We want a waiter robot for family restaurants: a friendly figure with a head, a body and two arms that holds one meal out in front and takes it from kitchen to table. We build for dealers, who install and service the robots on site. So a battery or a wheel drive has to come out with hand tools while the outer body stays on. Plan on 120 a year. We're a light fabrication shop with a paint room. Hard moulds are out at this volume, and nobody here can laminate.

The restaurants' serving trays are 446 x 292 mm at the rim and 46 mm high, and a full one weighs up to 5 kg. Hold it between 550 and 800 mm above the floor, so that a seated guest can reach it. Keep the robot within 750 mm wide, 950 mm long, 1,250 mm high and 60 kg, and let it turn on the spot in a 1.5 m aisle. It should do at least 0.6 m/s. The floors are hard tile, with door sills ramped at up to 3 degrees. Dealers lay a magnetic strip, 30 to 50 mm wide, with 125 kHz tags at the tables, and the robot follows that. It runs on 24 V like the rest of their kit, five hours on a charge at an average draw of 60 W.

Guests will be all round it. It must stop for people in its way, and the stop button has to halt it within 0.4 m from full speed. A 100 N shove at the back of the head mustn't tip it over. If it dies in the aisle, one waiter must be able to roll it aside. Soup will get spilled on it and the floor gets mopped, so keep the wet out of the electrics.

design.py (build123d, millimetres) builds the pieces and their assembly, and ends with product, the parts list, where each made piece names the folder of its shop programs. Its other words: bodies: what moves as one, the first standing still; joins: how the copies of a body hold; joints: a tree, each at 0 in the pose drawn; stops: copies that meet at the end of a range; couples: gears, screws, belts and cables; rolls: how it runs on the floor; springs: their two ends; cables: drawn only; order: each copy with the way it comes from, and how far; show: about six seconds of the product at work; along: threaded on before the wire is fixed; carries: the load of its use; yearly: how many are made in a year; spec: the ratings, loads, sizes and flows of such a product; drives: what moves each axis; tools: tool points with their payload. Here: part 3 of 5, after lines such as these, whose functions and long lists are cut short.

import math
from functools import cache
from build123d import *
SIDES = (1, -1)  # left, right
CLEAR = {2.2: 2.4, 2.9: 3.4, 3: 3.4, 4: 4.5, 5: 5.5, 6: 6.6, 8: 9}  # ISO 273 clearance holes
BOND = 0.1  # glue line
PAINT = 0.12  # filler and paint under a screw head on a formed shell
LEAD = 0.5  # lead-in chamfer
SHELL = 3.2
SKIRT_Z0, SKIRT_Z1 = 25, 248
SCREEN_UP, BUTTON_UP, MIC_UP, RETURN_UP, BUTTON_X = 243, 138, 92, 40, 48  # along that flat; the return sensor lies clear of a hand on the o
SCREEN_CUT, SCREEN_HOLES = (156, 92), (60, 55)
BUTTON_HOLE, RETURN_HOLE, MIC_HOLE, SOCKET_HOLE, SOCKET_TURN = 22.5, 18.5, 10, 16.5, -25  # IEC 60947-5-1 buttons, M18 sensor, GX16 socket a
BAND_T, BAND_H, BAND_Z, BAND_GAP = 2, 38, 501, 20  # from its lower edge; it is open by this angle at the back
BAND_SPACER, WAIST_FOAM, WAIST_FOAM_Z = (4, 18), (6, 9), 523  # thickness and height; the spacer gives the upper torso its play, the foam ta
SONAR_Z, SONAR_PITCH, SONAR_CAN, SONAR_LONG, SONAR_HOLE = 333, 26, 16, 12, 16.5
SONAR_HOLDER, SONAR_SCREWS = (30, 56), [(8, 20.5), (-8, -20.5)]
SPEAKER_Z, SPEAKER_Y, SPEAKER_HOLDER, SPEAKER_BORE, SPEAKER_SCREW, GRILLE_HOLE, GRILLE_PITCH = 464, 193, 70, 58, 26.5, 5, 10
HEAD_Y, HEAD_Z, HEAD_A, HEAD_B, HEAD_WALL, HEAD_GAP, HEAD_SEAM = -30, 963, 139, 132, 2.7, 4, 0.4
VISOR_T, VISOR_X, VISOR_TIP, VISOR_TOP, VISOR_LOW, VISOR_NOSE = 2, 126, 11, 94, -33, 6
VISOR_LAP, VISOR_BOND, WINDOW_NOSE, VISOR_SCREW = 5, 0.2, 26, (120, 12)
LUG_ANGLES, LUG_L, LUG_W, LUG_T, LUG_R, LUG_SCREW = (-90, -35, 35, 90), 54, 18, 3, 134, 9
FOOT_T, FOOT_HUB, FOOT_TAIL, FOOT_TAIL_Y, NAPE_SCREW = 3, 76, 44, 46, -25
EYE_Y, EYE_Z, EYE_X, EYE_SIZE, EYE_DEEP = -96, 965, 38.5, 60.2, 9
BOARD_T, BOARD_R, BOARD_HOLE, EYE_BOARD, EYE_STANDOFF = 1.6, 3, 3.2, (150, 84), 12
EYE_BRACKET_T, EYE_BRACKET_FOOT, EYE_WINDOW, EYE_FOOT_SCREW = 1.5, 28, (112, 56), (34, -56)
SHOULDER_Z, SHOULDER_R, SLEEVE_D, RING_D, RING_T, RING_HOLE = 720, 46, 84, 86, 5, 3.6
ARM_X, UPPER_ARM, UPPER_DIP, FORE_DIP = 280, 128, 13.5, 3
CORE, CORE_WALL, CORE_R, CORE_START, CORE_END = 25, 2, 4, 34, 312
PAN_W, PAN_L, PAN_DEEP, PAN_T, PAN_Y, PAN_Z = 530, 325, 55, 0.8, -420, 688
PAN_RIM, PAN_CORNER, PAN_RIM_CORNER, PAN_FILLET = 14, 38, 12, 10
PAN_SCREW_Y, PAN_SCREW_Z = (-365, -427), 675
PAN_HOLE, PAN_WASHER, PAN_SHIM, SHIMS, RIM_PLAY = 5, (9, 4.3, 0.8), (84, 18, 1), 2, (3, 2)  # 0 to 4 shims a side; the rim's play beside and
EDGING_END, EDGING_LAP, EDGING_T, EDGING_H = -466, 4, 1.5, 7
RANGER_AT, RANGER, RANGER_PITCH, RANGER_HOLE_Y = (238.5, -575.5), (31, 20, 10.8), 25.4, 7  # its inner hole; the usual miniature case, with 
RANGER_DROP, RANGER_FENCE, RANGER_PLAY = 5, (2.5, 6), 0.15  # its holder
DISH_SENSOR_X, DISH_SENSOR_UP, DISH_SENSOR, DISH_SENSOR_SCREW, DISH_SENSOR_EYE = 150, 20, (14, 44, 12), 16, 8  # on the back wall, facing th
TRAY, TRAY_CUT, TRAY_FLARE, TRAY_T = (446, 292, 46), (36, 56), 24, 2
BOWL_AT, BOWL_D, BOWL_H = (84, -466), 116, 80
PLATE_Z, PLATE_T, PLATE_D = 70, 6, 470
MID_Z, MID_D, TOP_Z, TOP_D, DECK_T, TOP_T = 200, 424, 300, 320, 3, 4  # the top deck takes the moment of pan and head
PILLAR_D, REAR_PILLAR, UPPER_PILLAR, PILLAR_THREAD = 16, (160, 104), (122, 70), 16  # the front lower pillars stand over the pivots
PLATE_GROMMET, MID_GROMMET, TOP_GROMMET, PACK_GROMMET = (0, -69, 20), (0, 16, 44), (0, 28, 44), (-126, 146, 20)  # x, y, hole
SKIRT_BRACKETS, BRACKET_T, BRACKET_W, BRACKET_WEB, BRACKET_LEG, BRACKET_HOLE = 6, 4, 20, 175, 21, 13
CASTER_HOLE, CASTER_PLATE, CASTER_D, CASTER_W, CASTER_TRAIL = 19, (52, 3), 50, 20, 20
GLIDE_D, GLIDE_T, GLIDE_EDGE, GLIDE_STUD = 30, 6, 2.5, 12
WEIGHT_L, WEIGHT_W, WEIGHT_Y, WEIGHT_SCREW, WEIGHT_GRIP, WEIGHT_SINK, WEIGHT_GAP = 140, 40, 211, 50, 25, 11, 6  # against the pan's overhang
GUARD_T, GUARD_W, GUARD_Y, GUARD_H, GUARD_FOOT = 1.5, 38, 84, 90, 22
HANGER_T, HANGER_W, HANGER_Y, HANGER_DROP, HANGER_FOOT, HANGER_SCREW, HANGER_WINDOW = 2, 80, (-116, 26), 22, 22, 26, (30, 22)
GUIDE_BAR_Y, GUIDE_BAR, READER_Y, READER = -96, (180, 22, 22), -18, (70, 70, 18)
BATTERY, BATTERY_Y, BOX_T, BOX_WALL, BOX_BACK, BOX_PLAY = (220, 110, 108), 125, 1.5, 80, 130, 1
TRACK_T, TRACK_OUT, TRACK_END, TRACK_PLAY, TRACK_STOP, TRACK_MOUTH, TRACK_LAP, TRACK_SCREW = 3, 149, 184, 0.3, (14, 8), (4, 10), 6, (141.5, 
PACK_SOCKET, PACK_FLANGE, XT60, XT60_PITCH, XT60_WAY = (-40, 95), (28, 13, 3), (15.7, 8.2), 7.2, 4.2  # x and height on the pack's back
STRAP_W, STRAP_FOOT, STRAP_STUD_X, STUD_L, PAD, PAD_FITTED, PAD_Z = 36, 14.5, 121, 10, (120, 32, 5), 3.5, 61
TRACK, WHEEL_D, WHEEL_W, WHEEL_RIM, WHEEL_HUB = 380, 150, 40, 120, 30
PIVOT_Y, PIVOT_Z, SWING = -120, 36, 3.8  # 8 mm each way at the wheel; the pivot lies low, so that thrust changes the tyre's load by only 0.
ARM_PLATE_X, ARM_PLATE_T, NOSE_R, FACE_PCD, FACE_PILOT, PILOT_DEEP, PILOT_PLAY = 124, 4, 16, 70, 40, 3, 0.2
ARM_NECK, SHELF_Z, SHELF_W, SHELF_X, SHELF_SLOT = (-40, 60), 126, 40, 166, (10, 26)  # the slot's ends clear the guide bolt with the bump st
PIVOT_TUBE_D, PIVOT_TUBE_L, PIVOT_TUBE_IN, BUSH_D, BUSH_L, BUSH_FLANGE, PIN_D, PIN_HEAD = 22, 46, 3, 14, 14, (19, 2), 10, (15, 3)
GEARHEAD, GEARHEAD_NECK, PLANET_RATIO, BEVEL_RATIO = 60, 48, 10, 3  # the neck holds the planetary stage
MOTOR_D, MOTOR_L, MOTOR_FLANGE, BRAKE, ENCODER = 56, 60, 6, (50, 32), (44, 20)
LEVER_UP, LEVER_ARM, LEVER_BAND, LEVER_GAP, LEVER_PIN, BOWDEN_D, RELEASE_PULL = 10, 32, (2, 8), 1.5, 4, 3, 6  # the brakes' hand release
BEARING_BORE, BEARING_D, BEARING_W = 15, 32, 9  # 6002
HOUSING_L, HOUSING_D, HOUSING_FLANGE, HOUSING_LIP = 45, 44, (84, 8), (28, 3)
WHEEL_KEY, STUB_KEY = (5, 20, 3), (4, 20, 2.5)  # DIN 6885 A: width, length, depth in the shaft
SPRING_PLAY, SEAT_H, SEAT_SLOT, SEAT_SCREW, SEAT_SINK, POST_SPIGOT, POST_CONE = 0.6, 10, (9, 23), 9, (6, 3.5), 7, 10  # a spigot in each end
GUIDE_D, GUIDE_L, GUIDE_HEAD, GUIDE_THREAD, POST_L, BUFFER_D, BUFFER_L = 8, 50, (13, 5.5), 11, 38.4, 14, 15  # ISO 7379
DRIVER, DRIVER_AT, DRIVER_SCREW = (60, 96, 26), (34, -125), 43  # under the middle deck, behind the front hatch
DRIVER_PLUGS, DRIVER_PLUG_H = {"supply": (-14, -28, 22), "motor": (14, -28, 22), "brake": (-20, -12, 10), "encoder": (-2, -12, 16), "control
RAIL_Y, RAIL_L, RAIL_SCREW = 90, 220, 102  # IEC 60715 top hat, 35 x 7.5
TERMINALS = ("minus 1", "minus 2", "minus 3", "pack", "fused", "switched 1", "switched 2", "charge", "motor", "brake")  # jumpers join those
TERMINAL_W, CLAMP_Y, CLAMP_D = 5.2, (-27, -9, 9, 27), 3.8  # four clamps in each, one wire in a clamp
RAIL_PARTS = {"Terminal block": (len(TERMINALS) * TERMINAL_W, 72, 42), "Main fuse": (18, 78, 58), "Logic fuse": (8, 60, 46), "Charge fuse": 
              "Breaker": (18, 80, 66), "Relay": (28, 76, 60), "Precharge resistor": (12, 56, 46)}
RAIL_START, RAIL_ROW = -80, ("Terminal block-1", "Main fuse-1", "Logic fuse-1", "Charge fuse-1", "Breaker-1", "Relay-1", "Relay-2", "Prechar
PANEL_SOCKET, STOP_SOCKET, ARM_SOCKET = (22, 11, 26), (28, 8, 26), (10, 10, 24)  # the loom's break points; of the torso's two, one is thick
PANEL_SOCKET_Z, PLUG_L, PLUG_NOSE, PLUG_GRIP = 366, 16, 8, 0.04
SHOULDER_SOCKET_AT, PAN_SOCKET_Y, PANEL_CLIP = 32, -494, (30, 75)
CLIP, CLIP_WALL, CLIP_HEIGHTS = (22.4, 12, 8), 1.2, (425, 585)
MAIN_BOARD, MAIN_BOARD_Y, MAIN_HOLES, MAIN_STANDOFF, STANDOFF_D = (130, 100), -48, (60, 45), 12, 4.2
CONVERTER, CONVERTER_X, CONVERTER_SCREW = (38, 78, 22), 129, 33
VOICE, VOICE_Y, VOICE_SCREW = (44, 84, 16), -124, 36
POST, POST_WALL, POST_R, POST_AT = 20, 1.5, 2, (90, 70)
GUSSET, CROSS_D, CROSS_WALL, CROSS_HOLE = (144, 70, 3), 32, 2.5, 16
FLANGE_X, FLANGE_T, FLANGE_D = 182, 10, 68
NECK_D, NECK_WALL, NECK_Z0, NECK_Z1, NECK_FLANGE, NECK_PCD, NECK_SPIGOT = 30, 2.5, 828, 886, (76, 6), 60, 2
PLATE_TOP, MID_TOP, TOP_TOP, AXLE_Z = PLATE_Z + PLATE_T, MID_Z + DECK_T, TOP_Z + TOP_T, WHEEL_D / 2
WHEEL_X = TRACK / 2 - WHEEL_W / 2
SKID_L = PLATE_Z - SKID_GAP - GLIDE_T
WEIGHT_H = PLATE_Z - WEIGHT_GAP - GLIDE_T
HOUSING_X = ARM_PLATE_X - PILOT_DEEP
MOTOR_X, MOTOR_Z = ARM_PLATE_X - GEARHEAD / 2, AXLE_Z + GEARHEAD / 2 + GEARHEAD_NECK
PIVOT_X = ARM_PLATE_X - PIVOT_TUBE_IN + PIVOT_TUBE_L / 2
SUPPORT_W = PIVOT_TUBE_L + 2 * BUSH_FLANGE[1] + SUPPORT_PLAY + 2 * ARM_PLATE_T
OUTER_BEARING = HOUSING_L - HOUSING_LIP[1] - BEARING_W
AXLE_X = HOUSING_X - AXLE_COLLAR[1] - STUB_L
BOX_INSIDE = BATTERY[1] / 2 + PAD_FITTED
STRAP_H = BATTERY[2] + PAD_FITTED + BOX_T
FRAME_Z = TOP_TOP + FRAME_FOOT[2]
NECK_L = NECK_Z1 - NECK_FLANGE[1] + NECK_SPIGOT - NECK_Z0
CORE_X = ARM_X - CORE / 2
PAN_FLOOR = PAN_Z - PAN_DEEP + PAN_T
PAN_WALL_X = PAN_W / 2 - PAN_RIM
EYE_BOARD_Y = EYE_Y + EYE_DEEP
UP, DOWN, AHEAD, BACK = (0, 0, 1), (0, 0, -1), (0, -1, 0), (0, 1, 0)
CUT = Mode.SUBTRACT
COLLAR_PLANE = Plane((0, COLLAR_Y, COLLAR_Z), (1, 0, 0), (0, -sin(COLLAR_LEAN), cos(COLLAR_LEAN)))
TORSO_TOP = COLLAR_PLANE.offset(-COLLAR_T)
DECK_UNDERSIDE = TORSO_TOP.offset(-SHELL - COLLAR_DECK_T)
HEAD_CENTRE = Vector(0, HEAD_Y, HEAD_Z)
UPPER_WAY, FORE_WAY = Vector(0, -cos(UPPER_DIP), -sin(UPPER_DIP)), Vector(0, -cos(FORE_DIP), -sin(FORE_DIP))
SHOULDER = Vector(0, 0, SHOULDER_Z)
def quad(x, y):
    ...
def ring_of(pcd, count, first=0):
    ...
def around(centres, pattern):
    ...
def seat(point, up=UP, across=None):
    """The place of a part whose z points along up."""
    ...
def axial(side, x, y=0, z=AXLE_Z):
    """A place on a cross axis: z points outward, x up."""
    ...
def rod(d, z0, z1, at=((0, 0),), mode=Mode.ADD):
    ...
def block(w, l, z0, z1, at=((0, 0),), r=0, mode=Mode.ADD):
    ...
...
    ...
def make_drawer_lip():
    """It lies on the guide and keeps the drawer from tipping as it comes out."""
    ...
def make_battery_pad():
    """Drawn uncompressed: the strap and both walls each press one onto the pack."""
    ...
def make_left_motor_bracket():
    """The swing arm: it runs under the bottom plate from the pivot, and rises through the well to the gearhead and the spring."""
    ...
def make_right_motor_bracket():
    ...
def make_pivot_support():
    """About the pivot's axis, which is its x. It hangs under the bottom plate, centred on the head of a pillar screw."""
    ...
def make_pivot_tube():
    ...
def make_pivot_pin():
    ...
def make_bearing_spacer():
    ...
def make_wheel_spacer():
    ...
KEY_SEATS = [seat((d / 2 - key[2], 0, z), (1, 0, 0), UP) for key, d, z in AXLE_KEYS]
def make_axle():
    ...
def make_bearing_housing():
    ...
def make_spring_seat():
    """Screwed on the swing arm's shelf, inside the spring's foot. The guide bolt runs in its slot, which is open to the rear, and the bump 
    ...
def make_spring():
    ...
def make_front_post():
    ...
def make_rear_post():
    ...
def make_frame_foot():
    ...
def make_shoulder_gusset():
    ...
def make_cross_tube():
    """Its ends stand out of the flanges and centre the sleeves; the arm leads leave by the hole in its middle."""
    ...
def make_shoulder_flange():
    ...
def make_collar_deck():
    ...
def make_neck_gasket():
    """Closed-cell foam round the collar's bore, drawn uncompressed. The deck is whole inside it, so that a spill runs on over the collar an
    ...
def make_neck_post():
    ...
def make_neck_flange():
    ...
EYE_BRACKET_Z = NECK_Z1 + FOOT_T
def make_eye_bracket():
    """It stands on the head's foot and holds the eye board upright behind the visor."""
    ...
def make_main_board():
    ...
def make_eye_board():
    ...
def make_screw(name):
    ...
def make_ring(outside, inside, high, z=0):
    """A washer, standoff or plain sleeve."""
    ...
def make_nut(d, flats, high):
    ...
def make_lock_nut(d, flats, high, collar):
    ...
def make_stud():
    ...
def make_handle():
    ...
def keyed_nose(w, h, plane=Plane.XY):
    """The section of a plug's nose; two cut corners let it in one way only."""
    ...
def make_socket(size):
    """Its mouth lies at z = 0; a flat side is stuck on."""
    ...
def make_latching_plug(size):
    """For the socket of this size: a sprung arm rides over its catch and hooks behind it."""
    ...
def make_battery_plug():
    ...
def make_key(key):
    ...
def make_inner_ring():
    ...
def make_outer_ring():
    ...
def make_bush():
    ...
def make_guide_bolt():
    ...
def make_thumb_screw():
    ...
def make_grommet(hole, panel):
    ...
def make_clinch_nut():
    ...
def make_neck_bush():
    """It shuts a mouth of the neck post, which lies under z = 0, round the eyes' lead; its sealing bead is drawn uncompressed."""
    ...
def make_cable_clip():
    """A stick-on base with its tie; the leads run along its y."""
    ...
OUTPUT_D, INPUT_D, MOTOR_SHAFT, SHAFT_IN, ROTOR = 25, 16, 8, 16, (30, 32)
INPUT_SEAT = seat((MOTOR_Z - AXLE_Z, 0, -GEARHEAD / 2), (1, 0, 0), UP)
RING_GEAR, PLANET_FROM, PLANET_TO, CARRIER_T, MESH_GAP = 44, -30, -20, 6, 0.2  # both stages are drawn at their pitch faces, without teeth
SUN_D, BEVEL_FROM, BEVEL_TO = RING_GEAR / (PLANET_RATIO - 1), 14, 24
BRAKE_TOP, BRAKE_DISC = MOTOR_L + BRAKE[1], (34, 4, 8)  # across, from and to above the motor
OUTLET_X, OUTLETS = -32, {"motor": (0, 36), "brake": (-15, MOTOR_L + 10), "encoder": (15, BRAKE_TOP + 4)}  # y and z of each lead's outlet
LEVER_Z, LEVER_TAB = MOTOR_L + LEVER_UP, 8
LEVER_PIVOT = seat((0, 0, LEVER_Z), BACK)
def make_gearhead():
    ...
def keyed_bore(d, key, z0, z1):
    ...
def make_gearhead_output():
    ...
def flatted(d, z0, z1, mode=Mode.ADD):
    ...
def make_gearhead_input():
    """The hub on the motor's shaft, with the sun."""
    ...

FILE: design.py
@cache
def make_gearhead_carrier():
    """The three planets on their carrier, whose shaft ends in the bevel pinion."""
    with BuildPart() as carrier:
        revolve(half_section([(r / BEVEL_RATIO, AXLE_Z + r - MOTOR_Z) for r in (BEVEL_FROM, BEVEL_TO)]), Axis.Z)
        rod(INPUT_D, AXLE_Z + BEVEL_TO - MOTOR_Z, PLANET_FROM)
        rod(RING_GEAR - 4, PLANET_FROM - CARRIER_T, PLANET_FROM)
        rod((RING_GEAR - SUN_D) / 2 - 2 * MESH_GAP, PLANET_FROM, PLANET_TO, ring_of((RING_GEAR + SUN_D) / 2, 3))
    return carrier.part


def outlet(name):
    y, z = OUTLETS[name]
    block(22, 9, z, z + 12, [(OUTLET_X + 7, y)], 2)


@cache
def make_motor_stator():
    with BuildPart() as stator:
        block(GEARHEAD, GEARHEAD, 0, MOTOR_FLANGE, r=4)
        revolve(half_section(stepped([(MOTOR_D, MOTOR_L)], z=1, lead=1.5)), Axis.Z)
        outlet("motor")
        rod(ROTOR[0] + 1, (MOTOR_L - ROTOR[1]) / 2 - 1, (MOTOR_L + ROTOR[1]) / 2 + 1, mode=CUT)
        rod(MOTOR_SHAFT + 0.1, 0, MOTOR_L, mode=CUT)
        rod(CLEAR[4], 0, MOTOR_FLANGE, FACE_HOLES, CUT)
    return stator.part


@cache
def make_motor_rotor():
    code = BRAKE_TOP + ENCODER[1] / 2
    with BuildPart() as rotor:
        flatted(MOTOR_SHAFT, -SHAFT_IN, 0)
        rod(MOTOR_SHAFT, 0, code + 2)
        rod(ROTOR[0], (MOTOR_L - ROTOR[1]) / 2, (MOTOR_L + ROTOR[1]) / 2)
        rod(BRAKE_DISC[0], MOTOR_L + BRAKE_DISC[1], MOTOR_L + BRAKE_DISC[2])
        rod(ENCODER[0] - 12, code, code + 1)  # code disc
    return rotor.part


@cache
def make_motor_brake():
    """Springs clamp the rotor's disc unless the coil has current or the lever is pulled; it is drawn released."""
    with BuildPart() as brake:
        revolve(half_section(stepped([(BRAKE[0], BRAKE_TOP)], z=MOTOR_L, lead=1)), Axis.Z)
        outlet("brake")
        with Locations(LEVER_PIVOT):
            Cylinder(LEVER_PIN / 2, BRAKE[0] + 2 * (LEVER_GAP + LEVER_BAND[0] + LEAD))
            Cylinder(LEVER_BAND[1] / 2, BRAKE[0] + 2 * (LEVER_GAP - LEAD))
        block(2 * LEVER_TAB, LEVER_TAB, BRAKE_TOP - LEVER_TAB, BRAKE_TOP - 2, [(LEVER_ARM - LEVER_TAB / 2, 0)], 2)  # the Bowden cable's sheath ends on this lug
        rod(BOWDEN_D + 0.2, BRAKE_TOP - LEVER_TAB, BRAKE_TOP, [(LEVER_ARM, 0)], CUT)
        rod(BRAKE_DISC[0] + 2, MOTOR_L + BRAKE_DISC[1] - 0.15, MOTOR_L + BRAKE_DISC[2] + 0.15, mode=CUT)
        rod(MOTOR_SHAFT + 1, MOTOR_L, BRAKE_TOP, mode=CUT)
    return brake.part


@cache
def make_brake_lever():
    """A stirrup that lifts the brake's armature against its springs."""
    inside, (t, high) = BRAKE[0] + 2 * LEVER_GAP, LEVER_BAND
    with BuildPart() as lever:
        rod(inside + 2 * t, LEVER_Z - high / 2, LEVER_Z + high / 2)
        block(2 * LEVER_TAB, LEVER_TAB, LEVER_Z - t, LEVER_Z, [(LEVER_ARM - LEVER_TAB / 2, 0)], 2)
        rod(inside, MOTOR_L, BRAKE_TOP, mode=CUT)
        split(bisect_by=Plane.YZ.offset(-high / 2))
        with Locations(LEVER_PIVOT):
            Cylinder(LEVER_PIN / 2 + 0.05, 2 * inside, mode=CUT)
    return lever.part


@cache
def make_encoder():
    with BuildPart() as cap:
        revolve(half_section(stepped([(ENCODER[0], BRAKE_TOP + ENCODER[1])], z=BRAKE_TOP, lead=1)), Axis.Z)
        outlet("encoder")
        rod(ENCODER[0] - 8, BRAKE_TOP, BRAKE_TOP + ENCODER[1] - 3, mode=CUT)
    return cap.part


@cache
def make_wheel_hub():
    rim = WHEEL_RIM / 2
    with BuildPart() as hub:
        revolve(outline([(0, 0), (18, 0), (20, 11), (rim - 8, 11), (rim - 6, 0), (rim, 0), (rim, WHEEL_W), (rim - 6, WHEEL_W), (rim - 8, 21), (20, 21), (18, WHEEL_HUB), (0, WHEEL_HUB)], Plane.XZ), Axis.Z)
        keyed_bore(BEARING_BORE, WHEEL_KEY, 0, WHEEL_HUB)
        rod(18, 0, WHEEL_W, ring_of(72, 6), CUT)
    return hub.part


@cache
def make_tyre():
    with BuildPart() as tyre:
        rod(WHEEL_D, 0, WHEEL_W)
        fillet(tyre.edges().filter_by(GeomType.CIRCLE), 5)
        rod(WHEEL_RIM, 0, WHEEL_W, mode=CUT)
    return tyre.part


@cache
def make_glide():
    """It hangs under z = 0."""
    r = GLIDE_D / 2
    with BuildPart() as glide:
        revolve(half_section([(r - GLIDE_EDGE, -GLIDE_T), (r, GLIDE_EDGE - GLIDE_T), (r, 0), (4, 0), (4, GLIDE_STUD - LEAD), (4 - LEAD, GLIDE_STUD)]), Axis.Z)
    return glide.part


CASTER_RACE, CASTER_LEG, CASTER_PIN = (36, 4), 2.5, 6
CASTER_AXLE = seat((0, CASTER_TRAIL, CASTER_D / 2), (1, 0, 0), UP)


@cache
def make_caster_plate():
    under = PLATE_Z - CASTER_PLATE[1]
    with BuildPart() as plate:
        block(CASTER_PLATE[0], CASTER_PLATE[0], under, PLATE_Z, r=5)
        rod(CASTER_RACE[0], under - CASTER_RACE[1], under)
        rod(CLEAR[5], under, PLATE_Z, quad(CASTER_HOLE, CASTER_HOLE), CUT)
        rod(10.1, under - CASTER_RACE[1], PLATE_Z - 1, mode=CUT)
    return plate.part


@cache
def make_caster_fork():
    top, inside = PLATE_Z - CASTER_PLATE[1] - CASTER_RACE[1], CASTER_W / 2 + 0.5
    with BuildPart() as fork:
        rod(CASTER_RACE[0] + 2, top - 5, top)
        rod(10, top, PLATE_Z - 2)
        leg = [(-13, top - 1), (-9, top - 20), (CASTER_TRAIL - 4, CASTER_D / 2 - 8), (CASTER_TRAIL + 9, CASTER_D / 2 - 5), (13, top - 1)]
        for s in SIDES:
            extrude(outline(leg, Plane.YZ.offset(s * inside), 3), CASTER_LEG, dir=(s, 0, 0))
        with Locations(CASTER_AXLE):
            Cylinder(CASTER_PIN / 2, 2 * (inside + CASTER_LEG) + 0.6)
    return fork.part


@cache
def make_caster_wheel():
    with BuildPart() as wheel:
        Cylinder(CASTER_D / 2, CASTER_W)
        fillet(wheel.edges().filter_by(GeomType.CIRCLE), 4)
        Cylinder(CASTER_PIN / 2 + 0.05, CASTER_W, mode=CUT)
    return wheel.part


# ---------------------------------------------------------------- bought electrics

PACK_SEAT = seat((PACK_SOCKET[0], BATTERY[1] / 2 + PACK_FLANGE[2], PACK_SOCKET[1]), BACK, (1, 0, 0))


@cache
def make_battery():
    """Its XT60 socket faces the rear hatch."""
    with BuildPart() as pack:
        block(*BATTERY[:2], 0, BATTERY[2], r=4)
        with BuildSketch(Plane(PACK_SEAT)):
            RectangleRounded(*PACK_FLANGE[:2], 2)
        extrude(amount=-PACK_FLANGE[2])
        extrude(keyed_nose(*XT60, Plane(PACK_SEAT)), PLUG_NOSE + 1, dir=AHEAD, mode=CUT)
    return pack.part


EAR_T = 2


@cache
def make_module(size, screw, fins=0):
    """A potted or cased module with a flange and two screws along its length (y)."""
    w, l, h = size
    with BuildPart() as module:
        block(w, l, 0, EAR_T, r=3)
        block(w, 2 * screw - 12, EAR_T, h, r=2)
        for k in range(fins):
            block(2.5, l, h - 4, h, [((k + 0.5 - fins / 2) * w / (fins + 1), 0)], mode=CUT)
        rod(CLEAR[3], 0, EAR_T, [(0, s * screw) for s in SIDES], CUT)
    return module.part


@cache
def make_driver():
    """Its five keyed plugs are drawn in their sockets"""
    with BuildPart() as driver:
        add(make_module(DRIVER, DRIVER_SCREW, 8))
        for x, y, w in DRIVER_PLUGS.values():
            block(w, 10, EAR_T, DRIVER[2] + DRIVER_PLUG_H, [(x, y)], 1)
    return driver.part


RAIL_W, RAIL_H, RAIL_T, RAIL_FLOOR = 35, 7.5, 1, 27


@cache
def make_rail():
    a, b = RAIL_W / 2, RAIL_FLOOR / 2
    half = [(b, 0), (b, RAIL_H - RAIL_T), (a, RAIL_H - RAIL_T), (a, RAIL_H), (b - RAIL_T, RAIL_H), (b - RAIL_T, RAIL_T)]
    with BuildPart() as rail:
        extrude(outline(half + [(-y, z) for y, z in half[::-1]], Plane.YZ), RAIL_L / 2, both=True)
        rod(CLEAR[3], 0, RAIL_T, [(s * RAIL_SCREW, 0) for s in SIDES], CUT)
    return rail.part


RAIL_SHOULDER = 0.6  # share of a rail part's height at which its terminals lie
TERMINAL_X = {name: (k + 0.5 - len(TERMINALS) / 2) * TERMINAL_W for k, name in enumerate(TERMINALS)}
RAIL_SIZES = {copy: RAIL_PARTS[copy.split("-")[0]] for copy in RAIL_ROW}
RAIL_X = {copy: RAIL_START + sum(RAIL_SIZES[before][0] for before in RAIL_ROW[:k]) + RAIL_SIZES[copy][0] / 2 for k, copy in enumerate(RAIL_ROW)}


def rail_top(size, y):
    """A rail part's height over the deck, so far from the rail's middle."""
    _, l, h = size
    return RAIL_H + h * (1 if abs(y) < l / 4 else RAIL_SHOULDER)


@cache
def make_rail_part(name):
    w, l, h = RAIL_PARTS[name]
    a, step = RAIL_W / 2, RAIL_H + RAIL_SHOULDER * h
    half = [(a, RAIL_H), (a, RAIL_H - RAIL_T), (a - 1.5, RAIL_H - RAIL_T), (a - 1.5, 3), (l / 2, 3), (l / 2, step), (l / 4, step), (l / 4, RAIL_H + h)]
    with BuildPart() as part:
        extrude(outline(half + [(-y, z) for y, z in half[::-1]], Plane.YZ), w / 2, both=True)
        if name == "Terminal block":
            bore([Pos(x, y, rail_top(RAIL_PARTS[name], y)) for x in TERMINAL_X.values() for y in CLAMP_Y], CLAMP_D, 1)
    return part.part


@cache
def make_floor_sensor(size):
    """It hangs under z = 0."""
    with BuildPart() as sensor:
        block(*size[:2], -size[2], 0, r=3)
        rod(4, -8, 0, [(s * HANGER_SCREW, 0) for s in SIDES], CUT)
    return sensor.part


@cache
def make_sonar():
    with BuildPart() as sonar:
        block(20, 45, -BOARD_T, 0)
        block(6, 11, -BOARD_T - 7, -BOARD_T, [(6, 0)])  # plug
        rod(SONAR_CAN, 0, SONAR_LONG, SONAR_CANS)
        rod(SONAR_CAN - 4.5, SONAR_LONG - 3, SONAR_LONG, SONAR_CANS, CUT)
        rod(CLEAR[2.2], -BOARD_T, 0, SONAR_SCREWS, CUT)
    return sonar.part


@cache
def make_sonar_mesh():
    with BuildPart() as mesh:
        rod(SONAR_CAN - 4.5, SONAR_LONG - 3, SONAR_LONG - 0.5)
    return mesh.part


SPEAKER_DEEP, MIC_DEEP = 27, 6.5


@cache
def make_speaker():
    with BuildPart() as speaker:
        block(66, 66, -1.5, 0, r=7)
        revolve(outline([(0, -SPEAKER_DEEP), (18, -SPEAKER_DEEP), (18, -16), (21, -16), (29, -1), (27, 0), (8, -11), (0, -8)], Plane.XZ), Axis.Z)
        revolve(outline([(0, 0), (27, 0), (8, -11), (0, -8)], Plane.XZ), Axis.Z, mode=CUT)
        rod(CLEAR[2.9], -1.5, 0, quad(SPEAKER_SCREW, SPEAKER_SCREW), CUT)
    return speaker.part


SCREEN_BEZEL, SCREEN_DEEP, SCREEN_THREAD, SCREEN_PLUG, SCREEN_PLUG_X = (174, 122, 8), 14, 6, (14, 7, 8), 40


@cache
def make_screen():
    with BuildPart() as screen:
        block(*SCREEN_BEZEL[:2], 0, SCREEN_BEZEL[2], r=8)
        chamfer(screen.faces().sort_by(Axis.Z)[-1].edges(), 2)
        block(154, 86, SCREEN_BEZEL[2] - 1.5, SCREEN_BEZEL[2], mode=CUT)
        block(SCREEN_CUT[0] - 2, SCREEN_CUT[1] - 2, -SCREEN_DEEP, 0, r=SCREEN_CORNER)
        block(*SCREEN_PLUG[:2], -SCREEN_DEEP - SCREEN_PLUG[2], -SCREEN_DEEP, [(s * SCREEN_PLUG_X, 0) for s in SIDES], 1)  # its two plugs in their sockets
        rod(3, 0, SCREEN_THREAD, quad(*SCREEN_HOLES), CUT)
    return screen.part


@cache
def make_screen_glass():
    with BuildPart() as glass:
        block(154, 86, SCREEN_BEZEL[2] - 1.5, SCREEN_BEZEL[2] - 0.5)
    return glass.part


PANEL_PARTS = {  # thread, length behind the panel, steps in front of it
    "Stop button": (22, 40, [(29, 7), (20, 16), (40, 28)]),
    "Power switch": (22, 32, [(25, 2.5), (18, 4)]),
    "Charge socket": (16, 14, [(19, 3), (16, 9)]),
    "Return sensor": (18, 42, [(22, 3), (16, 5)]),  # a hand held on it for 2 s, once the tray is gone, sends the robot back to the kitchen
    "Brake release": (16, 44, [(22, 3), (14, 16)]),
}
KNOB_ROD, KNOB_COLLAR, KNOB = (8, -38), (12, -30, -26), [(14, 22), (36, 32)]


@cache
def make_panel_part(name):
    d, behind, front = PANEL_PARTS[name]
    with BuildPart() as part:
        rod(d, -behind, 0)
        revolve(half_section(stepped(front, lead=0.6)), Axis.Z)
    return part.part


@cache
def make_brake_release():
    """The knob's bush, with its twist lock and its switch; the pocket ends the knob's travel both ways."""
    _, behind, front = PANEL_PARTS["Brake release"]
    with BuildPart() as bush:
        add(make_panel_part("Brake release"))
        rod(KNOB_ROD[0] + 0.1, -behind, front[-1][1], mode=CUT)
        rod(KNOB_COLLAR[0] + 0.2, KNOB_COLLAR[1], KNOB_COLLAR[2] + RELEASE_PULL, mode=CUT)
    return bush.part


@cache
def make_release_knob():
    with BuildPart() as knob:
        revolve(half_section(stepped([(KNOB_ROD[0], PANEL_PARTS["Brake release"][2][-1][1]), *KNOB], z=KNOB_ROD[1], lead=1)), Axis.Z)
        rod(*KNOB_COLLAR)
    return knob.part


@cache
def make_microphone():
    with BuildPart() as capsule:
        rod(MIC_HOLE - 0.3, -MIC_DEEP, 0)
    return capsule.part


DOT_PITCH, DOT_D, DOT_DEEP = 7.62, 5, 3


@cache
def make_eye_dots():
    """The 8 x 8 lenses of a module, cast as one."""
    with BuildPart() as dots:
        block(EYE_SIZE - 1, EYE_SIZE - 1, EYE_DEEP - DOT_DEEP - 1, EYE_DEEP - DOT_DEEP)
        with BuildSketch(Plane.XY.offset(EYE_DEEP - DOT_DEEP)):
            with GridLocations(DOT_PITCH, DOT_PITCH, 8, 8):
                Circle(DOT_D / 2)
        extrude(amount=DOT_DEEP)
    return dots.part


@cache
def make_eye():
    with BuildPart() as eye:
        block(EYE_SIZE, EYE_SIZE, 0, EYE_DEEP)
        add(make_eye_dots(), mode=CUT)
    return eye.part


RANGER_X, RANGER_Y, RANGER_Z = RANGER_AT[0] + RANGER_PITCH / 2, RANGER_AT[1] - RANGER_HOLE_Y + RANGER[1] / 2, PAN_Z - PAN_T - RANGER_DROP  # the middle of its top


@cache
def make_ranger():
    """An infrared sensor that looks ahead from under a corner of the pan; it hangs under z = 0."""
    w, l, h = RANGER
    with BuildPart() as ranger:
        block(w, l, -h, 0, r=1)
        rod(3.2, -h, 0, [(s * RANGER_PITCH / 2, RANGER_AT[1] - RANGER_Y) for s in SIDES], CUT)
        with Locations((0, -l / 2, -h / 2)):
            Box(w - 9, 0.8, h - 3, mode=CUT)  # window
    return ranger.part


@cache
def make_left_ranger_holder():
    """It fills the room between rim and sensor. Its hollow side lies on the pan's corner and two fences on the sensor, so that neither turns on the screw"""
    fence, low, top = RANGER_FENCE[0], RANGER_Z - RANGER_FENCE[1], PAN_Z - PAN_T
    x0, x1, y0, y1 = RANGER_X - RANGER[0] / 2 - RANGER_PLAY, PAN_W / 2 - EDGING_LAP - LEAD, PAN_Y - PAN_L / 2 + EDGING_LAP + 0.1, RANGER_Y + RANGER[1] / 2 + RANGER_PLAY
    corner, wall = (PAN_WALL_X - PAN_CORNER, PAN_Y - PAN_L / 2 + PAN_RIM + PAN_CORNER), PAN_CORNER + PAN_T + RANGER_PLAY
    with BuildPart() as holder:
        plan = [(corner[0] + fence, y0), (x1 - PAN_RIM_CORNER / 2, y0), (x1, y0 + PAN_RIM_CORNER / 2), (x1, corner[1] - PAN_RIM), (corner[0] + fence, corner[1] - PAN_RIM)]
        extrude(outline(plan, Plane.XY.offset(RANGER_Z)), top - RANGER_Z, dir=UP)
        block(fence, RANGER[1] / 2, low, RANGER_Z, [(x0 - fence / 2, y0 + RANGER[1] / 4)])
        block(RANGER[1] / 2, fence, low, RANGER_Z, [(RANGER_X - fence, y1 + fence / 2)])
        rod(2 * wall, low, top, [corner], CUT)
        rod(CLEAR[3], low, top, [RANGER_AT], CUT)
    return holder.part


@cache
def make_right_ranger_holder():
    return mirrored(make_left_ranger_holder())


@cache
def make_dish_sensor():
    with BuildPart() as sensor:
        block(*DISH_SENSOR[:2], -DISH_SENSOR[2], 0, r=2)
        rod(3, -7, 0, DISH_SENSOR_SCREWS, CUT)
    return sensor.part


# ---------------------------------------------------------------- the pan and what it carries

@cache
def make_pan():
    """A stock pan that is drilled here; the slight draft of its walls is left out"""
    w, l = PAN_W - 2 * PAN_RIM, PAN_L - 2 * PAN_RIM
    with BuildPart() as room:
        block(w, l, PAN_FLOOR, PAN_Z + 1, [(0, PAN_Y)], PAN_CORNER)
        fillet(room.faces().sort_by(Axis.Z)[0].edges(), PAN_FILLET)
    with BuildPart() as pan:
        block(w + 2 * PAN_T, l + 2 * PAN_T, PAN_FLOOR - PAN_T, PAN_Z, [(0, PAN_Y)], PAN_CORNER + PAN_T)
        fillet(pan.faces().sort_by(Axis.Z)[0].edges(), PAN_FILLET + PAN_T)
        block(PAN_W, PAN_L, PAN_Z - PAN_T, PAN_Z, [(0, PAN_Y)], PAN_RIM_CORNER)
        add(room.part, mode=CUT)
        bore([place * Pos(0, 0, -PAN_T - 1) for place in PAN_SEATS], PAN_HOLE, 0, PAN_W)
        rod(CLEAR[3], PAN_Z - PAN_T, PAN_Z, RANGERS, CUT)
        bore([DISH_SEAT * Pos(x, y, 0) for x, y in DISH_SENSOR_SCREWS], CLEAR[3], 2 * PAN_T)
        bore([DISH_SEAT], DISH_SENSOR_EYE, 2 * PAN_T)
    return pan.part


@cache
def make_edging():
    top, at = PAN_Z + EDGING_T, [(0, PAN_Y)]
    with BuildPart() as edging:
        block(PAN_W + 2 * EDGING_T, PAN_L + 2 * EDGING_T, top - EDGING_H, top, at, PAN_RIM_CORNER + EDGING_T)
        block(PAN_W - 2 * EDGING_LAP, PAN_L - 2 * EDGING_LAP, top - EDGING_H, top, at, PAN_RIM_CORNER - EDGING_LAP, CUT)
        fillet(edging.faces().sort_by(Axis.Z)[-1].outer_wire().edges(), 1.2)
        block(PAN_W, PAN_L, PAN_Z - PAN_T, PAN_Z, at, PAN_RIM_CORNER, CUT)
        split(bisect_by=Plane.XZ.offset(-EDGING_END))
    return edging.part


def dish(corners, high, flare, wall, r, mode=Mode.ADD, z=0):
    """A flared body with this rim; wall makes it the room inside such a body."""
    rim = outline(corners, r=r)
    size, middle = rim.bounding_box().size, rim.bounding_box().center()
    def level(inset, up):
        return outline([(middle.X + (x - middle.X) * (1 - 2 * inset / size.X), middle.Y + (y - middle.Y) * (1 - 2 * inset / size.Y)) for x, y in corners], Plane.XY.offset(z + up), r)
    loft([level(flare + wall, min(wall, TRAY_T)), level(wall, high)], ruled=True, mode=mode)


@cache
def make_tray():
    x, y = TRAY[0] / 2, TRAY[1] / 2
    corners = [(x, y - TRAY_CUT[1]), (x - TRAY_CUT[0], y), (TRAY_CUT[0] - x, y), (-x, y - TRAY_CUT[1])]
    corners += [(-u, -v) for u, v in corners]
    with BuildPart() as tray:
        dish(corners, TRAY[2] - 3, TRAY_FLARE, 10, 10, z=-TRAY_T)
        extrude(outline(corners, Plane.XY.offset(TRAY[2] - 3 - TRAY_T), 10), 3, dir=UP)
        dish(corners, TRAY[2], TRAY_FLARE, 13, 10, CUT)
    return tray.part


DINNER_PLATE = [(-194, -516), (12, -516), (20, -422), (92, -380), (86, -278), (-194, -278)]
DINNER_WELLS = [[(-186, -506), (-26, -506), (-112, -410), (-186, -410)], [(-186, -398), (-108, -398), (-80, -374), (-80, -290), (-168, -290), (-186, -314)], [(-8, -502), (4, -502), (10, -414), (82, -372), (76, -290), (-68, -290), (-68, -384), (-92, -412)]]
DINNER_H, DINNER_FLARE = 47, 24


@cache
def make_dinner_plate():
    with BuildPart() as plate:
        extrude(outline(DINNER_PLATE, Plane.XY.offset(DINNER_H - 3), 22), 3, dir=UP)
        for well in DINNER_WELLS:
            dish(well, DINNER_H - 3 + TRAY_T, DINNER_FLARE, 0.01, 5)
            dish(well, DINNER_H + 1, DINNER_FLARE, 3, 5, CUT)
    return plate.part


@cache
def make_bowl():
    r = BOWL_D / 2
    with BuildPart() as bowl:
        with BuildSketch(Plane.XZ):
            with BuildLine():
                outer = Spline((30, 6), (r - 10, 20), (r - 3, 48), (r, BOWL_H))
                inner = Spline((r - 3.5, BOWL_H), (r - 6.5, 48), (r - 13, 22), (26, 9))
                Polyline(inner @ 1, (0, 8), (0, 3), (26, 3), (26, 0), (30, 0), outer @ 0)
                Line(outer @ 1, inner @ 0)
            make_face()
        revolve(axis=Axis.Z)
    return bowl.part


@cache
def make_bowl_lid():
    r = BOWL_D / 2
    with BuildPart() as lid:
        with BuildSketch(Plane.XZ):
            with BuildLine():
                dome = ThreePointArc((r + 1, 3), (36, 18), (8, 25))
                knob = ThreePointArc((8, 28), (12, 35), (0, 40))
                Line(dome @ 1, knob @ 0)
                Polyline(knob @ 1, (0, 21), (34, 15), (r - 8, 4), (r - 8, -4), (r - 5, -4), (r - 5, 0), (r + 1, 0), dome @ 0)
            make_face()
        revolve(axis=Axis.Z)
    return lid.part


# ---------------------------------------------------------------- places

def on_top(points, z):
    return [Pos(x, y, z) for x, y in points]


def from_below(points, z):
    return [seat((x, y, z), DOWN, (1, 0, 0)) for x, y in points]


def both(x, y=0, z=AXLE_Z):
    return [axial(s, x, y, z) for s in SIDES]


def on_each(places, points, z=0):
    return [place * Pos(x, y, z) for place in places for x, y in points]


def other_side(place):
    """The place of a screw on the right that matches one on the left."""
    point, up = place.position, Plane(place).z_dir
    return seat((-point.X, point.Y, point.Z), (-up.X, up.Y, up.Z))


def pair(places):
    return [*places, *map(other_side, places)]


FLIP, ABOUT_FACE, GAP_BEHIND = Rot(180, 0, 0), [Rot(0, 0, 0), Rot(0, 0, 180)], Rot(0, 0, 90 + BAND_GAP / 2)
AXLES, GEARHEADS, PINS = both(AXLE_X), both(ARM_PLATE_X), both(PIVOT_X + SUPPORT_W / 2, PIVOT_Y, PIVOT_Z)
MOTORS = [place * INPUT_SEAT for place in GEARHEADS]
BEARINGS = [axial(s, HOUSING_X + x) for s in SIDES for x in (0, OUTER_BEARING)]
BUSHES = [axial(s, PIVOT_X, PIVOT_Y, PIVOT_Z) * end * Pos(0, 0, -PIVOT_TUBE_L / 2 - BUSH_FLANGE[1]) for s in SIDES for end in (Location(), FLIP)]
CASTERS = on_top(CASTER_AT, 0)
GUIDE_Z = MID_Z - POST_L - GUIDE_L
SLEEVES, ARM_FLANGES = both(FLANGE_X, z=SHOULDER_Z), both(CORE_X, z=SHOULDER_Z)
HEAD = Pos(HEAD_CENTRE)
EYES = seat((0, EYE_BOARD_Y, EYE_Z), BACK, (-1, 0, 0))  # the board, its parts to the back
MAIN_Z = TOP_Z + MAIN_STANDOFF
TRAY_AT = Pos(0, PAN_Y, PAN_FLOOR)
PANEL_SEATS = dict(zip(PANEL_PARTS, [*BUTTON_SEATS, SOCKET_SEAT, RETURN_SEAT, RELEASE_SEAT]))
CLIPS = [seat((s * (POST_AT[0] - POST / 2), POST_AT[1], z), (-s, 0, 0), BACK) for s in SIDES for z in CLIP_HEIGHTS] + from_below([(DISH_SENSOR_X, PAN_Y)], PAN_FLOOR - PAN_T)
CLIPS += [on_panel(s * PANEL_CLIP[0], PANEL_CLIP[1], -SHELL) * Rot(0, 180, 0) for s in SIDES[::-1]]
DRAWER, PACK = Pos(0, BATTERY_Y, PLATE_TOP), Pos(0, BATTERY_Y, PLATE_TOP + BOX_T)
PADS = [Pos(0, BATTERY_Y, PLATE_TOP + STRAP_H - PAD[2]), *[DRAWER * seat((0, s * BOX_INSIDE, PAD_Z), (0, -s, 0), (1, 0, 0)) for s in SIDES]]
TRACKS = [Pos(0, 0, PLATE_TOP + TRACK_T / 2) * Rot(0, turn, 0) for turn in (0, 180)]
DRIVERS = from_below([(s * DRIVER_AT[0], DRIVER_AT[1]) for s in SIDES], MID_Z)
ON_RAIL = {copy: Pos(x, RAIL_Y, MID_TOP) for copy, x in RAIL_X.items()}

IN_CORE = ARM_X + CORE / 2 - CORE_WALL - ARM_SOCKET[1] / 2 - BOND  # x of the arm's socket and lead
PANEL_SIZES = (PANEL_SOCKET, STOP_SOCKET)
PANEL_SOCKETS = [seat((s * (POST_AT[0] - POST / 2 - size[1] / 2 - BOND), POST_AT[1] + size[2] / 2, PANEL_SOCKET_Z), BACK, UP) for s, size in zip(SIDES, PANEL_SIZES)]
SHOULDER_SOCKETS = [seat(SHOULDER + UPPER_WAY * SHOULDER_SOCKET_AT + (s * IN_CORE, 0, 0), -UPPER_WAY, (s, 0, 0)) for s in SIDES]
PAN_SOCKETS = [seat((s * (PAN_WALL_X + PAN_T + ARM_SOCKET[1] / 2 + BOND), PAN_SOCKET_Y, PAN_SCREW_Z + 1), BACK, UP) for s in SIDES]
STRAP_NUT, RANGER_NUT = (4, 7, 3.2, 1.8), (3, 5.5, 2.4)
TUBE_GROMMET = 6  # its groove takes the curved wall
PIN_WASHER, AXLE_WASHER, WAIST_WASHER = (15, 5.3, 1.2), (24, 6.6, 2), (12, 4.3, 1)
BUTTON_NUT, SOCKET_NUT, SENSOR_NUT = (22, 27, 4), (16, 19, 3), (18, 24, 4)

if __name__ == "__main__":
    assembly = Compound(children=[
        Pos(0, 0, PLATE_Z) * make_bottom_plate(),  # Bottom plate-1
        Pos(0, 0, MID_Z) * make_middle_deck(),  # Middle deck-1
        Pos(0, 0, TOP_Z) * make_top_deck(),  # Top deck-1
        *[at * make_lower_pillar() for at in on_top(LOWER_PILLARS, PLATE_TOP)],  # Lower pillar
        *[at * make_upper_pillar() for at in on_top(quad(*UPPER_PILLAR), MID_TOP)],  # Upper pillar
        *[at * make_screw("ISO4762 M8x16") for at in from_below(LOWER_PILLARS, PLATE_Z) + on_top(LOWER_PILLARS, MID_TOP) + from_below(quad(*UPPER_PILLAR), MID_Z) + on_top(quad(*UPPER_PILLAR), TOP_TOP)],  # Pillar screw
        Pos(*PLATE_GROMMET[:2], PLATE_Z) * make_grommet(PLATE_GROMMET[2], PLATE_T),  # Small grommet-1
        Pos(*MID_GROMMET[:2], MID_Z) * make_grommet(MID_GROMMET[2], DECK_T),  # Grommet-1
        Pos(*TOP_GROMMET[:2], TOP_Z) * make_grommet(TOP_GROMMET[2], TOP_T),  # Top grommet-1
        Pos(*PACK_GROMMET[:2], MID_Z) * make_grommet(PACK_GROMMET[2], DECK_T),  # Pack grommet-1
        *[at * make_caster_plate() for at in CASTERS],  # Caster plate
        *[at * make_caster_fork() for at in CASTERS],  # Caster fork
        *[at * CASTER_AXLE * make_caster_wheel() for at in CASTERS],  # Caster wheel
        *[at * make_screw("ISO7380 M5x8") for at in from_below(CASTER_SCREWS, PLATE_Z - CASTER_PLATE[1])],  # Caster screw
        *[at * make_skid_leg() for at in on_top(SKIDS, PLATE_Z - SKID_L)],  # Skid leg
        *[at * make_screw("ISO4762 M8x16") for at in on_top(SKIDS, PLATE_TOP)],  # Skid screw
        Pos(0, WEIGHT_Y, PLATE_Z - WEIGHT_H) * make_counterweight(),  # Counterweight-1
        *[at * make_screw("ISO4762 M6x30") for at in from_below(WEIGHT_SCREWS, PLATE_Z - WEIGHT_GRIP)],  # Weight screw
        *[at * make_glide() for at in on_top(SKIDS, PLATE_Z - SKID_L) + on_top(GLIDES[-1:], PLATE_Z - WEIGHT_H)],  # Glide
        HANGER_PLACE * make_sensor_hanger(),  # Sensor hanger-1
        Pos(0, GUIDE_BAR_Y, PLATE_Z - HANGER_DROP) * make_floor_sensor(GUIDE_BAR),  # Guide bar-1
        Pos(0, READER_Y, PLATE_Z - HANGER_DROP) * make_floor_sensor(READER),  # Tag reader-1
        *[at * make_screw("ISO7380 M4x8") for at in on_top(SENSOR_SCREWS, PLATE_Z - HANGER_DROP + HANGER_T)],  # Sensor screw
        *[at * make_screw("ISO7380 M5x8") for at in from_below(HANGER_SCREWS, PLATE_Z - HANGER_T)],  # Hanger screw
        *[at * make_drawer_guide() for at in TRACKS],  # Drawer guide
        *[Pos(0, 0, TRACK_T) * at * make_drawer_lip() for at in TRACKS],  # Drawer lip
        *[at * make_screw("ISO7380 M4x10") for at in on_top(TRACK_SCREWS, PLATE_TOP + 2 * TRACK_T)],  # Drawer guide screw
        DRAWER * make_battery_box(),  # Battery box-1
        *[at * make_stud() for at in on_each([DRAWER], STRAP_STUDS)],  # Strap stud
        DRAWER * HANDLE_SEAT * make_handle(),  # Drawer handle-1
        *[at * FLIP * make_screw("ISO7380 M4x8") for at in on_each([DRAWER * HANDLE_SEAT], HANDLE_SCREWS, -BOX_T)],  # Handle screw
        PACK * make_battery(),  # Battery-1
        PACK * PACK_SEAT * make_battery_plug(),  # Battery plug-1
        *[at * make_battery_pad() for at in PADS],  # Battery pad
        PACK * make_battery_strap(),  # Battery strap-1
        *[at * make_lock_nut(*STRAP_NUT) for at in on_each([PACK], STRAP_STUDS, BOX_T)],  # Strap nut
        *[at * make_thumb_screw() for at in on_each([PACK], BOX_SCREWS)],  # Battery screw
        *[at * make_pivot_support() for at in on_top(PIVOTS, PIVOT_Z)],  # Pivot support
        *[at * make_screw("ISO4762 M6x10") for at in from_below(SUPPORT_SCREWS, PLATE_Z - ARM_PLATE_T)],  # Support screw
        *[at * Pos(0, 0, PIN_HEAD[1]) * FLIP * make_pivot_pin() for at in PINS],  # Pivot pin
        *[at * Pos(0, 0, -SUPPORT_W) * FLIP * make_ring(*PIN_WASHER) for at in PINS],  # Pin washer
        *[at * Pos(0, 0, -SUPPORT_W - PIN_WASHER[2]) * FLIP * make_screw("ISO4762 M5x10") for at in PINS],  # Pin screw
        Location() * make_left_motor_bracket(),  # Left motor bracket-1
        Location() * make_right_motor_bracket(),  # Right motor bracket-1
        *[at * make_pivot_tube() for at in both(PIVOT_X - PIVOT_TUBE_L / 2, PIVOT_Y, PIVOT_Z)],  # Pivot tube
        *[at * make_bush() for at in BUSHES],  # Pivot bush
        *[at * make_bearing_housing() for at in both(HOUSING_X)],  # Bearing housing
        *[at * make_outer_ring() for at in BEARINGS],  # Bearing outer ring
        *[at * make_inner_ring() for at in BEARINGS],  # Bearing inner ring
        *[at * make_bearing_spacer() for at in both(HOUSING_X + BEARING_W)],  # Bearing spacer
        *[at * make_wheel_spacer() for at in both(HOUSING_X + OUTER_BEARING + BEARING_W)],  # Wheel spacer
        *[at * make_axle() for at in AXLES],  # Axle
        *[at * KEY_SEATS[0] * make_key(STUB_KEY) for at in AXLES],  # Gearhead key
        *[at * KEY_SEATS[1] * make_key(WHEEL_KEY) for at in AXLES],  # Wheel key
        *[at * make_wheel_hub() for at in both(WHEEL_X)],  # Wheel hub
        *[at * make_tyre() for at in both(WHEEL_X)],  # Tyre
        *[at * make_ring(*AXLE_WASHER) for at in both(WHEEL_X + WHEEL_HUB)],  # Axle washer
        *[at * make_screw("ISO4762 M6x16") for at in both(WHEEL_X + WHEEL_HUB + AXLE_WASHER[2])],  # Axle screw
        *[at * make_gearhead() for at in GEARHEADS],  # Gearhead
        *[at * make_gearhead_output() for at in GEARHEADS],  # Gearhead output
        *[at * make_gearhead_carrier() for at in MOTORS],  # Gearhead carrier
        *[at * make_gearhead_input() for at in MOTORS],  # Gearhead input
        *[at * make_motor_stator() for at in MOTORS],  # Motor stator
        *[at * make_motor_rotor() for at in MOTORS],  # Motor rotor
        *[at * make_motor_brake() for at in MOTORS],  # Motor brake
        *[at * make_brake_lever() for at in MOTORS],  # Brake lever
        *[at * make_encoder() for at in MOTORS],  # Encoder
        *[at * make_screw("ISO4762 M4x12") for at in on_each(MOTORS, FACE_HOLES, MOTOR_FLANGE)],  # Motor screw
        *[at * make_screw("ISO4762 M5x20") for at in on_each(GEARHEADS, FACE_HOLES, ARM_PLATE_T + HOUSING_FLANGE[1])],  # Housing screw
        *[at * make_spring() for at in on_top(SPRING_POSTS, SHELF_Z)],  # Spring
        *[at * make_spring_seat() for at in on_top(SPRING_POSTS, SHELF_Z)],  # Spring seat
        *[at * make_screw("ISO4762 M3x10") for at in on_top(around(SPRING_POSTS, SEAT_HOLES), SHELF_Z + SEAT_H - SEAT_SINK[1])],  # Seat screw
        *[at * make_spring_post() for at in from_below(SPRING_POSTS, MID_Z)],  # Spring post
        *[at * make_screw("ISO4762 M6x12") for at in on_top(SPRING_POSTS, MID_TOP)],  # Post screw
        *[at * make_ring(BUFFER_D, GUIDE_D + 0.2, BUFFER_L) for at in on_top(SPRING_POSTS, MID_Z - POST_L - BUFFER_L)],  # Bump stop
        *[at * make_guide_bolt() for at in on_top(SPRING_POSTS, GUIDE_Z)],  # Guide bolt
        *[Pos(s * TRACK / 2, 0, PLATE_TOP) * Rot(0, 0, 90) * make_splash_guard() for s in SIDES],  # Splash guard
        *[at * make_screw("ISO7380 M5x8") for at in on_top(GUARD_SCREWS, PLATE_TOP + GUARD_T)],  # Guard screw
        *[at * make_driver() for at in DRIVERS],  # Motor driver
        *[at * make_screw("ISO7380 M3x6") for at in from_below(DRIVER_SCREWS, MID_Z - EAR_T)],  # Driver screw
        Pos(0, RAIL_Y, MID_TOP) * make_rail(),  # Rail-1
        *[at * make_screw("ISO7380 M3x5") for at in on_top(RAIL_SCREWS, MID_TOP + RAIL_T)],  # Rail screw
        ON_RAIL["Terminal block-1"] * make_rail_part("Terminal block"),  # Terminal block-1
        ON_RAIL["Main fuse-1"] * make_rail_part("Main fuse"),  # Main fuse-1
        ON_RAIL["Logic fuse-1"] * make_rail_part("Logic fuse"),  # Logic fuse-1
        ON_RAIL["Charge fuse-1"] * make_rail_part("Charge fuse"),  # Charge fuse-1
        ON_RAIL["Breaker-1"] * make_rail_part("Breaker"),  # Breaker-1
        ON_RAIL["Relay-1"] * make_rail_part("Relay"),  # Relay-1
        ON_RAIL["Relay-2"] * make_rail_part("Relay"),  # Relay-2
        ON_RAIL["Precharge resistor-1"] * make_rail_part("Precharge resistor"),  # Precharge resistor-1
        *[Rot(0, 0, k * 360 / SKIRT_BRACKETS) * Pos(BRACKET_WEB, 0, MID_TOP) * make_skirt_bracket() for k in range(SKIRT_BRACKETS)],  # Skirt bracket
        *[at * make_screw("ISO7380 M4x8") for at in from_below(BRACKET_FEET, MID_Z)],  # Bracket screw
        *[at * make_ring(STANDOFF_D, 3, MAIN_STANDOFF) for at in on_top(BOARD_POSTS, TOP_Z)],  # Main standoff
        Pos(0, MAIN_BOARD_Y, MAIN_Z) * make_main_board(),  # Main board-1
        *[at * make_screw("ISO7380 M3x6") for at in on_top(BOARD_POSTS, MAIN_Z + BOARD_T)],  # Main board screw
        Pos(CONVERTER_X, 0, TOP_TOP) * make_module(CONVERTER, CONVERTER_SCREW, 5),  # 5 V converter-1
        Pos(-CONVERTER_X, 0, TOP_TOP) * make_module(CONVERTER, CONVERTER_SCREW, 5),  # 12 V converter-1
        Pos(0, VOICE_Y, TOP_TOP) * Rot(0, 0, 90) * make_module(VOICE, VOICE_SCREW),  # Voice module-1
        *[at * make_screw("ISO7380 M3x6") for at in on_top(CONVERTER_SCREWS + VOICE_SCREWS, TOP_TOP + EAR_T)],  # Module screw
        Location() * make_skirt(),  # Skirt-1
        *[turn * make_hatch() for turn in ABOUT_FACE],  # Hatch
        *[turn * step * make_upper_hatch_tab() for turn in ABOUT_FACE for step in hatch_turns(1)],  # Upper hatch tab
        *[turn * step * make_lower_hatch_tab() for turn in ABOUT_FACE for step in hatch_turns(-1)],  # Lower hatch tab
        *[turn * at * Pos(0, 0, PAINT) * make_screw("TAPPING 2.9x9.5") for turn in ABOUT_FACE for at in HATCH_SEATS],  # Hatch screw
        Location() * make_lower_torso(),  # Lower torso-1
        *[at * make_ring(*WAIST_WASHER) for at in on_top(WAIST_SCREWS, SKIRT_Z1 + SHELL)],  # Waist washer
        *[at * make_screw("ISO7380 M4x16") for at in on_top(WAIST_SCREWS, SKIRT_Z1 + SHELL + WAIST_WASHER[2])],  # Waist screw
        Location() * make_service_door(),  # Service door-1
        *[at * make_door_tab() for at in DOOR_SEATS],  # Door tab
        *[at * Pos(0, 0, PAINT) * make_screw("TAPPING 2.9x9.5") for at in DOOR_SEATS],  # Door screw
        Pos(0, 0, BAND_Z) * GAP_BEHIND * make_band_spacer(),  # Band spacer-1
        Pos(0, 0, BAND_Z) * GAP_BEHIND * make_waist_band(),  # Waist band-1
        Pos(0, 0, WAIST_FOAM_Z) * GAP_BEHIND * make_waist_foam(),  # Waist foam-1
        Location() * make_sonar_holder(),  # Sonar holder-1
        SONAR_PLANE.location * make_sonar(),  # Sonar-1
        *[at * make_sonar_mesh() for at in on_each([SONAR_PLANE.location], SONAR_CANS)],  # Sonar mesh
        *[at * FLIP * make_screw("TAPPING 2.2x6.5") for at in on_each([SONAR_PLANE.location], SONAR_SCREWS, -BOARD_T)],  # Sonar screw
        Location() * make_speaker_holder(),  # Speaker holder-1
        SPEAKER_PLANE.location * make_speaker(),  # Speaker-1
        *[at * FLIP * make_screw("TAPPING 2.9x9.5") for at in on_each([SPEAKER_PLANE.location], quad(SPEAKER_SCREW, SPEAKER_SCREW), -1.5)],  # Speaker screw
        SOCKET_SEAT * make_panel_part("Charge socket"),  # Charge socket-1
        RELEASE_SEAT * make_brake_release(),  # Brake release-1
        RELEASE_SEAT * make_release_knob(),  # Release knob-1
        *[at * Pos(0, 0, -SHELL - 0.25) * FLIP * make_nut(*SOCKET_NUT) for at in (SOCKET_SEAT, RELEASE_SEAT)],  # Socket nut
        *[Pos(s * POST_AT[0], 0, TOP_TOP) * make_frame_foot() for s in SIDES],  # Frame foot
        *[at * make_clinch_nut() for at in from_below(FRAME_SCREWS, TOP_Z)],  # Frame nut
        *[at * make_screw("ISO4762 M6x12") for at in on_top(FRAME_SCREWS, FRAME_Z)],  # Frame screw
        *[Pos(s * POST_AT[0], -POST_AT[1], FRAME_Z) * make_front_post() for s in SIDES],  # Front post
        *[Pos(s * POST_AT[0], POST_AT[1], FRAME_Z) * make_rear_post() for s in SIDES],  # Rear post
        *[at * make_shoulder_gusset() for at in both(POST_AT[0] + POST / 2, z=SHOULDER_Z)],  # Shoulder gusset
        axial(1, 0, z=SHOULDER_Z) * make_cross_tube(),  # Cross tube-1
        *[at * make_shoulder_flange() for at in both(FLANGE_X - FLANGE_T, z=SHOULDER_Z)],  # Shoulder flange
        DECK_UNDERSIDE.location * make_collar_deck(),  # Collar deck-1
        TORSO_TOP.offset(-SHELL).location * make_neck_gasket(),  # Neck gasket-1
        Pos(0, 0, NECK_Z0) * make_neck_post(),  # Neck post-1
        Pos(0, 0, NECK_Z1 - NECK_FLANGE[1]) * make_neck_flange(),  # Neck flange-1
        *[at * make_neck_bush() for at in (Pos(0, 0, NECK_Z0 + NECK_L), Pos(0, 0, NECK_Z0) * FLIP)],  # Neck bush
        Pos(0, 0, SHOULDER_Z - CROSS_D / 2) * make_grommet(CROSS_HOLE, TUBE_GROMMET),  # Tube grommet-1
        *[at * make_cable_clip() for at in CLIPS],  # Cable clip
        PANEL_SOCKETS[0] * make_socket(PANEL_SOCKET),  # Panel socket-1
        PANEL_SOCKETS[0] * make_latching_plug(PANEL_SOCKET),  # Panel plug-1
        PANEL_SOCKETS[1] * make_socket(STOP_SOCKET),  # Stop socket-1
        PANEL_SOCKETS[1] * make_latching_plug(STOP_SOCKET),  # Stop plug-1
        *[at * make_socket(ARM_SOCKET) for at in SHOULDER_SOCKETS + PAN_SOCKETS],  # Arm socket
        *[at * make_latching_plug(ARM_SOCKET) for at in SHOULDER_SOCKETS + PAN_SOCKETS],  # Arm plug
        Location() * make_upper_torso(),  # Upper torso-1
        on_panel(0, SCREEN_UP) * make_screen(),  # Touch screen-1
        on_panel(0, SCREEN_UP) * make_screen_glass(),  # Screen glass-1
        *[at * Pos(0, 0, -SHELL) * FLIP * make_screw("ISO7380 M3x8") for at in SCREEN_SEATS],  # Screen screw
        PANEL_SEATS["Stop button"] * make_panel_part("Stop button"),  # Stop button-1
        PANEL_SEATS["Power switch"] * make_panel_part("Power switch"),  # Power switch-1
        *[at * Pos(0, 0, -SHELL) * FLIP * make_nut(*BUTTON_NUT) for at in BUTTON_SEATS],  # Button nut
        RETURN_SEAT * make_panel_part("Return sensor"),  # Return sensor-1
        RETURN_SEAT * Pos(0, 0, -SHELL) * FLIP * make_nut(*SENSOR_NUT),  # Sensor nut-1
        MIC_SEAT * make_microphone(),  # Microphone-1
        TORSO_TOP.location * make_collar(),  # Collar-1
        *[at * make_screw("ISO7380 M4x10") for at in on_each([COLLAR_PLANE.location], COLLAR_HOLES)],  # Collar screw
        HEAD * make_head_foot(),  # Head foot-1
        *[at * make_screw("ISO7380 M5x10") for at in on_top(NECK_HOLES, NECK_Z1 + FOOT_T)],  # Neck screw
        Location() * make_eye_bracket(),  # Eye bracket-1
        *[at * make_screw("ISO7380 M3x6") for at in on_top(EYE_FOOT_SCREWS, EYE_BRACKET_Z + EYE_BRACKET_T)],  # Eye bracket screw
        *[at * make_ring(STANDOFF_D, 3, EYE_STANDOFF) for at in on_each([EYES * Pos(0, 0, BOARD_T + EYE_STANDOFF) * FLIP], EYE_SCREWS)],  # Eye standoff
        EYES * make_eye_board(),  # Eye board-1
        *[at * make_eye() for at in on_each([EYES * FLIP], [(s * EYE_X, 0) for s in SIDES])],  # Eye

        *[at * make_eye_dots() for at in on_each([EYES * FLIP], [(s * EYE_X, 0) for s in SIDES])],  # Eye dots
        *[at * make_screw("ISO7380 M3x6") for at in on_each([EYES * FLIP], EYE_SCREWS)],  # Eye board screw
        HEAD * make_face_shell(),  # Face shell-1
        HEAD * make_visor(),  # Visor-1
        *[HEAD * at * make_screw("ISO7380 M3x8") for at in VISOR_SEATS],  # Visor screw
        *[HEAD * at * Pos(0, 0, -VISOR_T - VISOR_BOND - HEAD_WALL - 0.06) * FLIP * make_nut(3, 5.5, 2.4) for at in VISOR_SEATS],  # Visor nut
        *[HEAD * lug_seat(angle) * make_head_lug() for angle in LUG_ANGLES],  # Head lug
